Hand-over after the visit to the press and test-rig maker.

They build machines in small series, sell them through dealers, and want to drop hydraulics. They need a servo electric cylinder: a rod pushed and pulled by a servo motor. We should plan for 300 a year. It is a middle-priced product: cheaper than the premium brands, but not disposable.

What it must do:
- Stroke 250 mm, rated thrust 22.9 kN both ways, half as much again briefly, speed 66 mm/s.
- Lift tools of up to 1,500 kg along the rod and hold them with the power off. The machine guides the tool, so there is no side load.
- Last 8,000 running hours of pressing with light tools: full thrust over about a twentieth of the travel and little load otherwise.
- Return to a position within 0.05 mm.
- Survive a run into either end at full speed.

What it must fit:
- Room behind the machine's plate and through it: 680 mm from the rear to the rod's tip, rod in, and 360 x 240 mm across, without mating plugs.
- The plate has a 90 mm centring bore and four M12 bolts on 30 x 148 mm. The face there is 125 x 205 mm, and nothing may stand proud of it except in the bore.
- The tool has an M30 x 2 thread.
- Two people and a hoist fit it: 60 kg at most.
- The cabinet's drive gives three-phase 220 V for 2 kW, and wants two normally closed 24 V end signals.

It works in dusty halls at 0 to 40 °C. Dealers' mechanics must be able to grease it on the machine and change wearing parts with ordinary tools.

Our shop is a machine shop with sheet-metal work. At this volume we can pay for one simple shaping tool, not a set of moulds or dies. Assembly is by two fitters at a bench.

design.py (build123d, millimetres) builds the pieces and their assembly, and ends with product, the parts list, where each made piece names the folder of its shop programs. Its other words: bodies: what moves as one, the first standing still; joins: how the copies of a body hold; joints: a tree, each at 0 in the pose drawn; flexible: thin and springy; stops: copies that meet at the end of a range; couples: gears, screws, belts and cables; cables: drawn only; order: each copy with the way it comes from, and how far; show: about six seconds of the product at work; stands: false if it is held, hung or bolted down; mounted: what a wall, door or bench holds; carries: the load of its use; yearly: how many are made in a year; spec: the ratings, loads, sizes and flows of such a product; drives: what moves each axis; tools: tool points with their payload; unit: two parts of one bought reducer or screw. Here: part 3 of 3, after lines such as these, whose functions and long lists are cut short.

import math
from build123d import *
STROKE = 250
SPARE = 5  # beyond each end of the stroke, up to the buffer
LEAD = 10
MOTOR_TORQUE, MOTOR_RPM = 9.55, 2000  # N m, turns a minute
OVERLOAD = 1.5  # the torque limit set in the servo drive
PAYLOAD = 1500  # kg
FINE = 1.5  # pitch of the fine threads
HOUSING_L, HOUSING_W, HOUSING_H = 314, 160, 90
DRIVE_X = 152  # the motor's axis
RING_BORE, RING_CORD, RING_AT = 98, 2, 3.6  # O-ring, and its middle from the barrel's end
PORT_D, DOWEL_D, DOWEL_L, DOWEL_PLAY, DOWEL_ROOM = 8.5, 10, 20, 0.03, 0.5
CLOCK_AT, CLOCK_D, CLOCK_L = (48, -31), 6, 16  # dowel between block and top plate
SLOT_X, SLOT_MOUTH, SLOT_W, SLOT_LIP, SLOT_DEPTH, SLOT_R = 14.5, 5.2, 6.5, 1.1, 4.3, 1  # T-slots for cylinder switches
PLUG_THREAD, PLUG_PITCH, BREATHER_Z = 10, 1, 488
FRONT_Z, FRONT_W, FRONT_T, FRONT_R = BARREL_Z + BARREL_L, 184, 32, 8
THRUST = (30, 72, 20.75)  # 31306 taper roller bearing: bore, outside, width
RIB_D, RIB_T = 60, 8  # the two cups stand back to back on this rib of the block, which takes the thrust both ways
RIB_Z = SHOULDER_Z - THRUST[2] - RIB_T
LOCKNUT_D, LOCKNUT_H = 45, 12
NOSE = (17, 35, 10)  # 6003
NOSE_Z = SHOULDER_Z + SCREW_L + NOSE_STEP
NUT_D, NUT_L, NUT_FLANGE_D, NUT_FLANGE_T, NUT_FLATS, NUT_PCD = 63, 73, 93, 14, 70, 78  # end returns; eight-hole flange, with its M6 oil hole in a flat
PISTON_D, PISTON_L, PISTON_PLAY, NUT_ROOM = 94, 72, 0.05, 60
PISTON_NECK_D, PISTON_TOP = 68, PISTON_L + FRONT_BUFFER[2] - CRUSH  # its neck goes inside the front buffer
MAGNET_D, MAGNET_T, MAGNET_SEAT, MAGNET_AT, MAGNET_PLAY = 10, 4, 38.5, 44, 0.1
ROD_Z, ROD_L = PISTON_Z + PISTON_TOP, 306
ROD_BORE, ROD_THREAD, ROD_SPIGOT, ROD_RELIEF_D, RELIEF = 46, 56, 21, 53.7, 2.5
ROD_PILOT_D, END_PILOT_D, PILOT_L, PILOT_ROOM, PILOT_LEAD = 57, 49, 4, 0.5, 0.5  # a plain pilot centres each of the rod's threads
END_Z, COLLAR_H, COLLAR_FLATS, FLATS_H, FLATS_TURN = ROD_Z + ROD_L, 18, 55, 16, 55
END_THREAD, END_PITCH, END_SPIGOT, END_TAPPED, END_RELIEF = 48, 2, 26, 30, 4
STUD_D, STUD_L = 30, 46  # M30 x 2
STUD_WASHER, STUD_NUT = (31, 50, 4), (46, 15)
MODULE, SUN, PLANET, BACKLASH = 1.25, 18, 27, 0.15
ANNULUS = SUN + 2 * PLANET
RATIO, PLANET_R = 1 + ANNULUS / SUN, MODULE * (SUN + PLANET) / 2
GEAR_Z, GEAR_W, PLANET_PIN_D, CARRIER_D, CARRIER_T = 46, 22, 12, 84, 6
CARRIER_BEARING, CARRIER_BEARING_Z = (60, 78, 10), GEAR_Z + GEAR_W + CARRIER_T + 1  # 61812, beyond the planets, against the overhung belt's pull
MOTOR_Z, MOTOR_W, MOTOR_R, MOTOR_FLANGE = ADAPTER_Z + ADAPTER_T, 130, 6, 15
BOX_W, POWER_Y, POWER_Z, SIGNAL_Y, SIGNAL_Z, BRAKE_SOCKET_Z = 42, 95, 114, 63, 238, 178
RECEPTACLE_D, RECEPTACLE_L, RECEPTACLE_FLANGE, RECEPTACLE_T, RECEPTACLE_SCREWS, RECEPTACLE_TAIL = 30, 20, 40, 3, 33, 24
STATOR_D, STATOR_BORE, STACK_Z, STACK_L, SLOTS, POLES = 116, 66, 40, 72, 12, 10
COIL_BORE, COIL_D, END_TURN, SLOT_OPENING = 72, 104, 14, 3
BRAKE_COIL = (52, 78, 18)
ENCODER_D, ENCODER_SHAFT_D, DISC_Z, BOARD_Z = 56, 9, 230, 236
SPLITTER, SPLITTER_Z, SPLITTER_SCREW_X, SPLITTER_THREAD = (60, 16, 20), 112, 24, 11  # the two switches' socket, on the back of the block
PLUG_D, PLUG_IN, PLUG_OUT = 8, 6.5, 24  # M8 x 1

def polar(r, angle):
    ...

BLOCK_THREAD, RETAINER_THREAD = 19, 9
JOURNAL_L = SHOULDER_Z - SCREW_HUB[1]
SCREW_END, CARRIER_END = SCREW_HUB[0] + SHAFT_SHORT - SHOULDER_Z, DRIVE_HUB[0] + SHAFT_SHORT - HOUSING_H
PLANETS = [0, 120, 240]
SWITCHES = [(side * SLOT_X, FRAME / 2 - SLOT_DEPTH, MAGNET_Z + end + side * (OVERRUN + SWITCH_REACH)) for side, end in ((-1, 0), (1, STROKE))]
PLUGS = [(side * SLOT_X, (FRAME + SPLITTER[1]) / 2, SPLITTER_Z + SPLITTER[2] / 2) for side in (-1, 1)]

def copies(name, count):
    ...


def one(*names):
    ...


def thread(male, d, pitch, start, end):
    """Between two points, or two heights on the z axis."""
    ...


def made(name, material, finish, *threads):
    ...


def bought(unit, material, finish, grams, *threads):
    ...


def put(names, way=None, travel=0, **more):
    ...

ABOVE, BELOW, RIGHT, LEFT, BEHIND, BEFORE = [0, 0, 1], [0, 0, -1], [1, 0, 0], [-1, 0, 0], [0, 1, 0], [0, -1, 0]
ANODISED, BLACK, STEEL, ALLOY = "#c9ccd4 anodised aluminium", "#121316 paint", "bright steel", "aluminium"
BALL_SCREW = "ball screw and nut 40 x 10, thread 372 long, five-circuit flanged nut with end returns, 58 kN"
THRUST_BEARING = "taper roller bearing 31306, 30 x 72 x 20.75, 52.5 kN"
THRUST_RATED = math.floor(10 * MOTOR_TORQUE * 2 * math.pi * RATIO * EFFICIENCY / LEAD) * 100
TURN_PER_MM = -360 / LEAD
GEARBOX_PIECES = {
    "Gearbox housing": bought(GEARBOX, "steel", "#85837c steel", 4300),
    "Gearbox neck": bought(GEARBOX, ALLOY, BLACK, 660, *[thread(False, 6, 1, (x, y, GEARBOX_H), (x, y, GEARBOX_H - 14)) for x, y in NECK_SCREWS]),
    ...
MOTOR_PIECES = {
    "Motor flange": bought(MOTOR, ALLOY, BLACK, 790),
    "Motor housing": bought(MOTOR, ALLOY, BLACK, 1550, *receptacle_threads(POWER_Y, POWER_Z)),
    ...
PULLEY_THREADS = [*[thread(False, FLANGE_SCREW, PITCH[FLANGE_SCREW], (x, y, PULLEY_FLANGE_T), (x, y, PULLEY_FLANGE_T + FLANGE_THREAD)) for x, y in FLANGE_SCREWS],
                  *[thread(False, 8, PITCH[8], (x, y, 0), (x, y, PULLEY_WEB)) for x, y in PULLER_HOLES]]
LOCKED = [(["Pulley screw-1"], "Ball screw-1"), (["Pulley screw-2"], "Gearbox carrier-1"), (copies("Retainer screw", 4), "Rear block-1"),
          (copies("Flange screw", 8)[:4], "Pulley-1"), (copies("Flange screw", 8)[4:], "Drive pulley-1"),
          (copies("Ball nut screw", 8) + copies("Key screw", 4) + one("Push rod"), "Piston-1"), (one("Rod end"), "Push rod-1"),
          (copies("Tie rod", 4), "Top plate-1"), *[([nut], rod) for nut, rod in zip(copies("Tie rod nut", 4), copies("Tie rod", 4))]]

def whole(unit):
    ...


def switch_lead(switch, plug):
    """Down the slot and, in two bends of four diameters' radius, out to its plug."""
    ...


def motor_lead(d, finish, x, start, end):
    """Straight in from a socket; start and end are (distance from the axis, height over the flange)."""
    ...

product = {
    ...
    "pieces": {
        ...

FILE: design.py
        **made("Rear buffer", "TPU", "#c8862a rubber"),
        **made("Bearing retainer", "steel C45", "blackened steel"),
        **made("Spacer", "steel C45", STEEL),
        **made("Nose guide", "acetal (POM)", "white plastic"),
        **made("Pulley washer", "free-cutting steel 11SMnPb30", "zinc steel"),
        **made("Pulley flange", "steel DC01", "zinc steel"),
        **made("Piston", "aluminium 7075-T6", ALLOY, thread(False, ROD_THREAD, FINE, PISTON_TOP - PILOT_L - PILOT_ROOM, NUT_ROOM)),
        **made("Guide key", "phosphor bronze", "bronze"),
        **made("Push rod", "steel C45", "chrome", thread(True, ROD_THREAD, FINE, -ROD_SPIGOT, -PILOT_L - RELIEF),
               thread(False, END_THREAD, END_PITCH, ROD_L - PILOT_L - PILOT_ROOM, ROD_L - END_TAPPED)),
        **made("Rod end", "steel C45", "nickel", thread(True, END_THREAD, END_PITCH, -END_SPIGOT, -PILOT_L - END_RELIEF),
               thread(True, STUD_D, END_PITCH, COLLAR_H + STUD_L, COLLAR_H + END_RELIEF)),
        **made("Adapter flange", "aluminium 6061-T6", "#121316 anodised aluminium"),
        **GEARBOX_PIECES,
        **MOTOR_PIECES,
        "Ball screw": bought(BALL_SCREW, "bearing steel", STEEL, 3800, thread(True, THRUST[0], FINE, -JOURNAL_L, LOCKNUT_H + 4 - JOURNAL_L),
                             thread(False, 8, 1.25, SCREW_END, SCREW_END + BLOCK_THREAD)),
        "Ball nut": bought(BALL_SCREW, "bearing steel", "grey steel", 1300, thread(False, 6, 1, (0, NUT_FLATS / 2, NUT_FLANGE_T / 2), (0, NUT_FLATS / 2 - 8, NUT_FLANGE_T / 2))),
        # The locknut draws the two cones together to 0.02 mm of preload, judged by the torque that turns the screw; then its locking screws are set.
        "Thrust bearing outer ring": bought(THRUST_BEARING, "bearing steel", STEEL, 140),
        "Thrust bearing inner ring": bought(THRUST_BEARING, "bearing steel", STEEL, 250),
        "Nose bearing outer ring": bought("deep groove ball bearing 6003, 17 x 35 x 10", "bearing steel", STEEL, 21),
        "Nose bearing inner ring": bought("deep groove ball bearing 6003, 17 x 35 x 10", "bearing steel", STEEL, 18),
        "Bearing locknut": bought("precision locknut M30 x 1.5 with three radial locking screws", "steel", "blackened steel", 75, thread(False, THRUST[0], FINE, 0, LOCKNUT_H)),
        "Circlip": bought("shaft circlip DIN 471 17 x 1, groove 16.2 x 1.1", "spring steel", "blackened spring steel", 0.8),
        "Shaft seal": bought("rotary shaft seal 40 x 80 x 7, type A, nbr", "rubber", "black rubber", 45),
        "Wiper": bought("rod wiper seal 63 x 75 x 7/10, metal-cased polyurethane", "TPU", "#1c5a48 rubber", 22),
        "Wear band": {**bought("split piston guide band 9.7 x 1.5 for a 95 bore, bronze-filled PTFE", "PTFE", "#6b5640 plastic", 13), "flexible": True},
        "Barrel O-ring": {"bought": f"ORING {RING_BORE}x{RING_CORD}"},
        "Magnet": {"bought": f"MAGNET {MAGNET_D}x{MAGNET_T}"},
        "Grease nipple": bought("funnel grease nipple DIN 3405 A M6, 7 across flats", "zinc steel", "zinc steel", 2, thread(True, 6, 1, -6, 0)),
        "Grease port plug": bought("screw plug DIN908 M10x1, steel, hexagon socket 5", "mild steel S235", "zinc steel", 7, thread(True, PLUG_THREAD, PLUG_PITCH, -1.5, -8)),
        "Sealing ring": bought("flat sealing ring DIN 7603 10 x 13.5 x 1, copper, for M10", "copper", "copper", 0.5),
        "Breather": bought("sintered bronze breather M10x1", "brass", "brass", 7, thread(True, PLUG_THREAD, PLUG_PITCH, 0, -5)),
        "Pulley": bought("timing pulley HTD 8M, 44 teeth, 40 mm belt, one flange, hub 33 long, bore 25, keyway", "steel C45", "blackened steel", 1900, *PULLEY_THREADS),
        "Drive pulley": bought("timing pulley HTD 8M, 44 teeth, 40 mm belt, one flange, hub 38 long, bore 25, keyway", "steel C45", "blackened steel", 2000, *PULLEY_THREADS),
        "Belt": {**bought("timing belt round-tooth 8 mm, 40 wide, endless, 656 long, 82 teeth", "rubber", "black rubber", 125), "flexible": True},
        "Pulley key": bought("parallel key DIN6885 A 8 x 7 x 28, steel C45", "steel C45", STEEL, 11.5),
        "Stud washer": bought("washer ISO 7092 30", "steel", "blackened steel", 38),
        "Stud locknut": bought("thin hexagon nut ISO 8675 M30 x 2", "steel", "blackened steel", 130, thread(False, STUD_D, END_PITCH, 0, STUD_NUT[1])),
        "Adapter plug": bought("ribbed push-in plug for a 16 mm bore, flat head 20", "LDPE", "#232325 plastic", 1),
        "Limit switch": bought("magnetic cylinder switch, drop-in for T-slot, with clamp screw, 24 V, two wires, normally closed", "PA6", "black plastic", 3),
        "Power socket": bought("circular panel socket YD28, square flange, 4 pins, 500 V, 25 A", ALLOY, BLACK, 40, thread(True, RECEPTACLE_D, FINE, RECEPTACLE_L, RECEPTACLE_T)),
        "Encoder socket": bought("circular panel socket YD28, square flange, 7 pins, 250 V, 10 A", ALLOY, BLACK, 40, thread(True, RECEPTACLE_D, FINE, RECEPTACLE_L, RECEPTACLE_T)),
        "Brake socket": bought("circular panel socket XS12, 3 pins, 125 V, 5 A", "brass, nickel plated", "nickel", 18, thread(True, 12, 1, 0, -5)),
        "Dust cap": bought("screw-on dust cap for YD28", "PVC", "#232325 plastic", 14, thread(False, RECEPTACLE_D, FINE, RECEPTACLE_T, RECEPTACLE_L)),
        "Socket screw": {"bought": "ISO7045 M3x8"},
        "Encoder cover screw": {"bought": "ISO7045 M4x14"},
        "Switch socket": bought("sensor splitter, circular connector M12 A 4 pins to two M8 A sockets of 3 pins, 30 V, 3 A", "PA6", "black plastic", 30,
                                *[thread(False, PLUG_D, 1, (x, SPLITTER[1] / 2, SPLITTER[2] / 2), (x, SPLITTER[1] / 2, SPLITTER[2] / 2 - PLUG_IN - 1)) for x in (-SLOT_X, SLOT_X)]),
        "Switch plug": bought("moulded cable plug M8 A, 3 pins, 30 V, 3 A, on a two-core lead", "PA6", "black plastic", 4, thread(True, PLUG_D, 1, 0, -PLUG_IN)),
        "Slot strip": bought("cover strip for a sensor T-slot, cut to length", "TPE", "#b4b6ba rubber", 2),
        "Block dowel": {"bought": f"ISO2338 {CLOCK_D}x{CLOCK_L}"},
        "Barrel dowel": {"bought": f"ISO2338 {DOWEL_D}x{DOWEL_L}"},
        "Tie rod nut": {"bought": "ISO4032 M12"},
        "Tie rod washer": {"bought": "ISO7089 M12"},
        # Each tie rod nut is tightened to 20 kN (45 N m): settled and at 0 C the four keep 56 kN, and the barrel stays clamped to twice the peak thrust.
        # Socket screws are of class 12.9, countersunk and button heads of 10.9. Each ball nut screw is tightened to 15 kN, each pulley screw to 10 kN.
        **{name: {"bought": size, "finish": "blackened steel"} for name, size in {
            "Cover screw": "ISO7380 M6x12", "Block screw": "ISO4762 M8x30", "Retainer screw": "ISO4762 M4x12", "Ball nut screw": "ISO4762 M8x30", "Key screw": "ISO4762 M4x10",
            "Flange screw": "ISO7380 M5x10", "Pulley screw": "ISO10642 M8x25", "Tension screw": "ISO4762 M6x40", "Gearbox screw": "ISO4762 M8x35", "Gearbox washer": "ISO7089 M8",
            "Adapter screw": "ISO4762 M6x20", "Switch socket screw": "ISO4762 M4x25", "Motor screw": "ISO4762 M8x30"}.items()},
    },
    "bodies": {
        "frame": one("Top plate"),
        "rod": one("Ball nut", "Grease nipple", "Piston", "Push rod", "Rod end", "Stud washer", "Stud locknut")
        + copies("Ball nut screw", 8) + copies("Wear band", 2) + copies("Guide key", 2) + copies("Key screw", 4) + copies("Magnet", 2),
        "screw": one("Ball screw", "Spacer", "Bearing locknut", "Nose bearing inner ring", "Circlip", "Pulley", "Pulley key", "Pulley washer", "Pulley screw", "Pulley flange")
        + copies("Thrust bearing inner ring", 2) + copies("Flange screw", 8)[:4],
        "nose guide": one("Nose guide", "Nose bearing outer ring"),
        "carrier": ["Gearbox carrier-1", "Drive pulley-1", "Pulley key-2", "Pulley washer-2", "Pulley screw-2", "Pulley flange-2"] + copies("Flange screw", 8)[4:] + copies("Gearbox planet pin", 3)
        + one("Gearbox output bearing inner ring", "Gearbox carrier bearing inner ring"),
        **{f"planet {k}": [f"Gearbox planet-{k}"] for k in (1, 2, 3)},
        "rotor": one("Motor shaft", "Motor rotor", "Motor front bearing inner ring", "Motor rear bearing inner ring", "Motor brake disc", "Motor encoder disc",
                     "Gearbox sun shaft", "Gearbox clamp screw", "Gearbox input bearing inner ring"),
    },
    "joins": [
        ["Rod bushing-1", "Front plate-1", "press"], ["Wiper-1", "Front plate-1", "press"], ["Shaft seal-1", "Rear block-1", "press"],
        # The screw is drawn into its upper cone by the M8 hole in its end, and the locknut drives the lower one.
        *[[ring, seat, "press"] for kind, seat in (("outer", "Rear block-1"), ("inner", "Ball screw-1")) for ring in copies(f"Thrust bearing {kind} ring", 2)],
        ["Block dowel-1", "Top plate-1", "press"], ["Barrel dowel-1", "Rear block-1", "press"], ["Barrel dowel-2", "Front plate-1", "press"],
        ["Slot strip-1", "Barrel-1", "snap"], ["Nose guide-1", "Nose bearing outer ring-1", "snap"], ["Adapter plug-1", "Adapter flange-1", "press"],
        ["Front buffer-1", "Front plate-1", "press"], ["Rear buffer-1", "Bearing retainer-1", "press"], ["Magnet-1", "Piston-1", "glue"], ["Magnet-2", "Piston-1", "glue"],
        ["Gearbox sun shaft-1", "Motor shaft-1", "clamp"], ["Limit switch-1", "Barrel-1", "clamp"], ["Limit switch-2", "Barrel-1", "clamp"],
        # Threadlocker, on what turns, travels or carries the thrust:
        *[[screw, piece, "glue"] for screws, piece in LOCKED for screw in screws],
    ],
    "joints": [
        {"name": "stroke", "type": "slide", "on": "frame", "moves": "rod", "at": [0, 0, FRONT_Z], "axis": ABOVE, "range": [-SPARE, STROKE + SPARE]},
        {"name": "screw", "type": "hinge", "on": "frame", "moves": "screw", "at": [0, 0, RIB_Z + RIB_T / 2], "axis": ABOVE},
        {"name": "nose bearing", "type": "hinge", "on": "screw", "moves": "nose guide", "at": [0, 0, NOSE_Z + NOSE[2] / 2], "axis": ABOVE},
        {"name": "gearbox output", "type": "hinge", "on": "frame", "moves": "carrier", "at": [DRIVE_X, 0, HOUSING_H + CARRIER_BEARING_Z], "axis": ABOVE},
        *[{"name": f"planet {k}", "type": "hinge", "on": "carrier", "moves": f"planet {k}", "axis": ABOVE,
           "at": [DRIVE_X + polar(PLANET_R, turn)[0], polar(PLANET_R, turn)[1], HOUSING_H + GEAR_Z + GEAR_W / 2]} for k, turn in enumerate(PLANETS, 1)],
        {"name": "motor", "type": "hinge", "on": "frame", "moves": "rotor", "at": [DRIVE_X, 0, MOTOR_Z + STACK_Z], "axis": ABOVE},
    ],
    "stops": [{"joint": "stroke", "at": -SPARE, "between": ["Ball nut-1", "Rear buffer-1"]}, {"joint": "stroke", "at": STROKE + SPARE, "between": ["Piston-1", "Front buffer-1"]}],
    "couples": [  # the motor drives and the rod follows; listed from the rod back, and the planets against their carrier
        {"follows": "screw", "drive": "stroke", "ratio": TURN_PER_MM, "between": ["Ball screw-1", "Ball nut-1"], "unit": True},
        {"follows": "gearbox output", "drive": "screw", "between": ["Drive pulley-1", "Pulley-1"], "belt": "Belt-1"},
        *[{"follows": f"planet {k}", "drive": "gearbox output", "ratio": -ANNULUS / PLANET, "between": [f"Gearbox planet-{k}", "Gearbox carrier-1"], "unit": True} for k in (1, 2, 3)],
        {"follows": "motor", "drive": "gearbox output", "ratio": RATIO, "between": ["Gearbox sun shaft-1", "Gearbox carrier-1"], "unit": True},
    ],
    "drives": [{"joint": "stroke", "by": ["Motor stator-1", "Motor rotor-1"], "rated": THRUST_RATED, "peak": OVERLOAD * THRUST_RATED, "speed": math.floor(MOTOR_RPM / RATIO * LEAD / 60), "brake": True}],
    "tools": [{"on": "Rod end-1", "at": [0, 0, END_Z + COLLAR_H + STUD_L], "payload_kg": PAYLOAD}],  # along the rod; the machine's guides take side loads
    # The servo drive and the stop button are in a cabinet of their own; the button takes the drive's torque off and drops the brake.
    # The cabinet's breaker guards the supply, and the drive trips on overcurrent and overload.
    # Motor: 3 x 220 V from the drive, 9 A rated and 14 A peak; power socket (25 A) -> U, V and W to the winding, and the cabinet's earth to the housing.
    # Brake: 24 V, 0.8 A from the drive's brake relay; brake socket -> two-core lead to the coil.
    # Encoder: 5 V, 0.1 A and serial data from the drive; encoder socket -> shielded lead to the board's header.
    # Limit switches: 24 V, 20 mA, normally closed, to the drive's two limit inputs; M12 side of the switch socket -> M8 plug -> two-core lead, outside the belt housing.
    # They sense the piston's magnets without touch, and carry neither the motor's nor the brake's current.
    "cables": [
        *[motor_lead(2.8, colour, x, (POWER_Y - 6, POWER_Z + 5), (COIL_D / 2 - 1, POWER_Z + 5)) for x, colour in ((-4, "red plastic"), (0, "white plastic"), (4, "blue plastic"))],
        motor_lead(2.8, "green plastic", 0, (POWER_Y - 6, POWER_Z - 6), (STATOR_D / 2, POWER_Z - 6)),
        *[motor_lead(1.8, colour, x, (MOTOR_W / 2 - 5, BRAKE_SOCKET_Z), (BRAKE_COIL[1] / 2, BRAKE_SOCKET_Z)) for x, colour in ((-1, "red plastic"), (1, "black plastic"))],
        motor_lead(4, "grey plastic", 0, (SIGNAL_Y - 6, BOARD_Z + 4), (21, BOARD_Z + 4)),
        *[switch_lead(switch, plug) for switch, plug in zip(SWITCHES, PLUGS)],
    ],
    "order": [  # O-rings are stretched on: "opened"
        {"group": "nose", "steps": [put(one("Nose bearing outer ring", "Nose bearing inner ring")), put("Nose guide-1", ABOVE, 20)]},
        {"group": "spindle", "steps": [
            put(one("Ball screw", "Ball nut")), put("Grease nipple-1", BEHIND, 15), put("Piston-1", ABOVE, 380), put(copies("Ball nut screw", 8), BELOW, 40),
            put("@nose", ABOVE, 25), put("Circlip-1", in_place="opened"),
            # The piston is held by its empty key pockets, and 450 N m on the rod end's flats tightens both of the rod's threads at once, each to 40 kN or more.
            put("Push rod-1", ABOVE, 310), put("Rod end-1", ABOVE, 35),
            put("Guide key-1", RIGHT, 15), put("Guide key-2", LEFT, 15), put(["Key screw-1", "Key screw-2"], RIGHT, 20), put(["Key screw-3", "Key screw-4"], LEFT, 20),
            put(copies("Magnet", 2), BEHIND, 15), put(copies("Wear band", 2), in_place="opened")]},
        {"group": "cylinder", "steps": [
            put("Rear block-1"), put("Barrel dowel-1", ABOVE, 20), put("Grease nipple-2", BEHIND, 15), put("Barrel O-ring-1", in_place="opened"),
            put(["Thrust bearing outer ring-1", "Thrust bearing inner ring-1"], ABOVE, 55), put("Bearing retainer-1", ABOVE, 35), put(copies("Retainer screw", 4), ABOVE, 35),
            put("Rear buffer-1", ABOVE, 25), put("@spindle", ABOVE, 140), put(["Thrust bearing outer ring-2", "Thrust bearing inner ring-2"], BELOW, 85),
            put("Shaft seal-1", BELOW, 60), put("Spacer-1", BELOW, 65), put("Bearing locknut-1", BELOW, 55)]},
        {"group": "head", "steps": [
            put("Front plate-1"), put("Rod bushing-1", BELOW, 45), put("Wiper-1", ABOVE, 15), put("Front buffer-1", BELOW, 15), put("Barrel dowel-2", BELOW, 20),
            put("Grease nipple-4", RIGHT, 15), put("Barrel O-ring-2", in_place="opened")]},
        {"group": "motor", "steps": [  # as its maker supplies it
            put(whole(MOTOR_PIECES)), put(copies("Encoder cover screw", 4), ABOVE, 65), put(one("Power socket", "Encoder socket", "Brake socket"), BEFORE, 15),
            put(copies("Socket screw", 8), BEFORE, 35), put(copies("Dust cap", 2), BEFORE, 25)]},
        put("Top plate-1"), put("Block dowel-1", ABOVE, 15), put("@cylinder", ABOVE, 85), put(copies("Block screw", 4), BELOW, 45), put("Barrel-1", ABOVE, 490),
        put("Sealing ring-1", BEHIND, 10), put(["Grease port plug-1", "Breather-1", "Grease nipple-3"], BEHIND, 15),

        put(copies("Tie rod", 4), ABOVE, 30), put("@head", ABOVE, 135), put(copies("Tie rod washer", 4), ABOVE, 25), put(copies("Tie rod nut", 4), ABOVE, 25),
        put("Stud washer-1", ABOVE, 55), put("Stud locknut-1", ABOVE, 50),
        put(whole(GEARBOX_PIECES), ABOVE, 80), put(copies("Clamp bar", 2), BELOW, 20), put(copies("Gearbox washer", 4), ABOVE, 90), put(copies("Gearbox screw", 4), ABOVE, 120),
        put(copies("Pulley key", 2), RIGHT, 12),
        *[step for k, pulley in enumerate(one("Pulley", "Drive pulley"), 1) for step in (put(pulley, BELOW, 55), put(f"Pulley washer-{k}", BELOW, 20), put(f"Pulley screw-{k}", BELOW, 40))],
        # The gearbox stands at the inner end of its slots while the belt is slid on; the tension screw then sets 620 N in each span.
        put("Belt-1", BELOW, 50), put(copies("Pulley flange", 2), BELOW, 15), put(copies("Flange screw", 8), BELOW, 20),
        put("Tension screw-1", RIGHT, 55), put("Adapter flange-1", ABOVE, 30), put(copies("Adapter screw", 4), ABOVE, 40),
        put("@motor", ABOVE, 70), put(copies("Motor screw", 4), ABOVE, 40), put("Adapter plug-1", BEFORE, 15),
        put("Switch socket-1", BEHIND, 30), put(copies("Switch socket screw", 2), BEHIND, 35), put(copies("Limit switch", 2), BEHIND, 15), put(copies("Switch plug", 2), ABOVE, 12),
        put("Slot strip-1", BEHIND, 10), put("Belt cover-1", BELOW, 100),
        *[put([f"Cover screw-{k}", f"Cover screw-{k + 1}"], way, 20) for k, way in ((1, BEFORE), (3, BEHIND), (5, LEFT), (7, RIGHT))],
    ],
    "show": [{"move": {"stroke": STROKE}, "seconds": 3.8}, {"move": {"stroke": 0}, "seconds": 3.8}],
    "stands": False,  # at work it is bolted to its machine
    "mounted": ["Front plate-1"],
    "carries": [{"on": ["Rod end-1"], "newtons": THRUST_RATED}],
    "spec": {
        "volts": 220,
        "watts": 2000,
        "work": [{"drive": "stroke", "by": "motor", "out": "stroke", "travel": STROKE, "newtons": round(9.81 * PAYLOAD), "rated": THRUST_RATED}],
        "mates": [["Rod end-1", "M30x2"], ["Front plate-1", "M12"]],
        "size": [HOUSING_L, None, END_Z + COLLAR_H + STUD_L],
        "grams": 52000,
    },
}
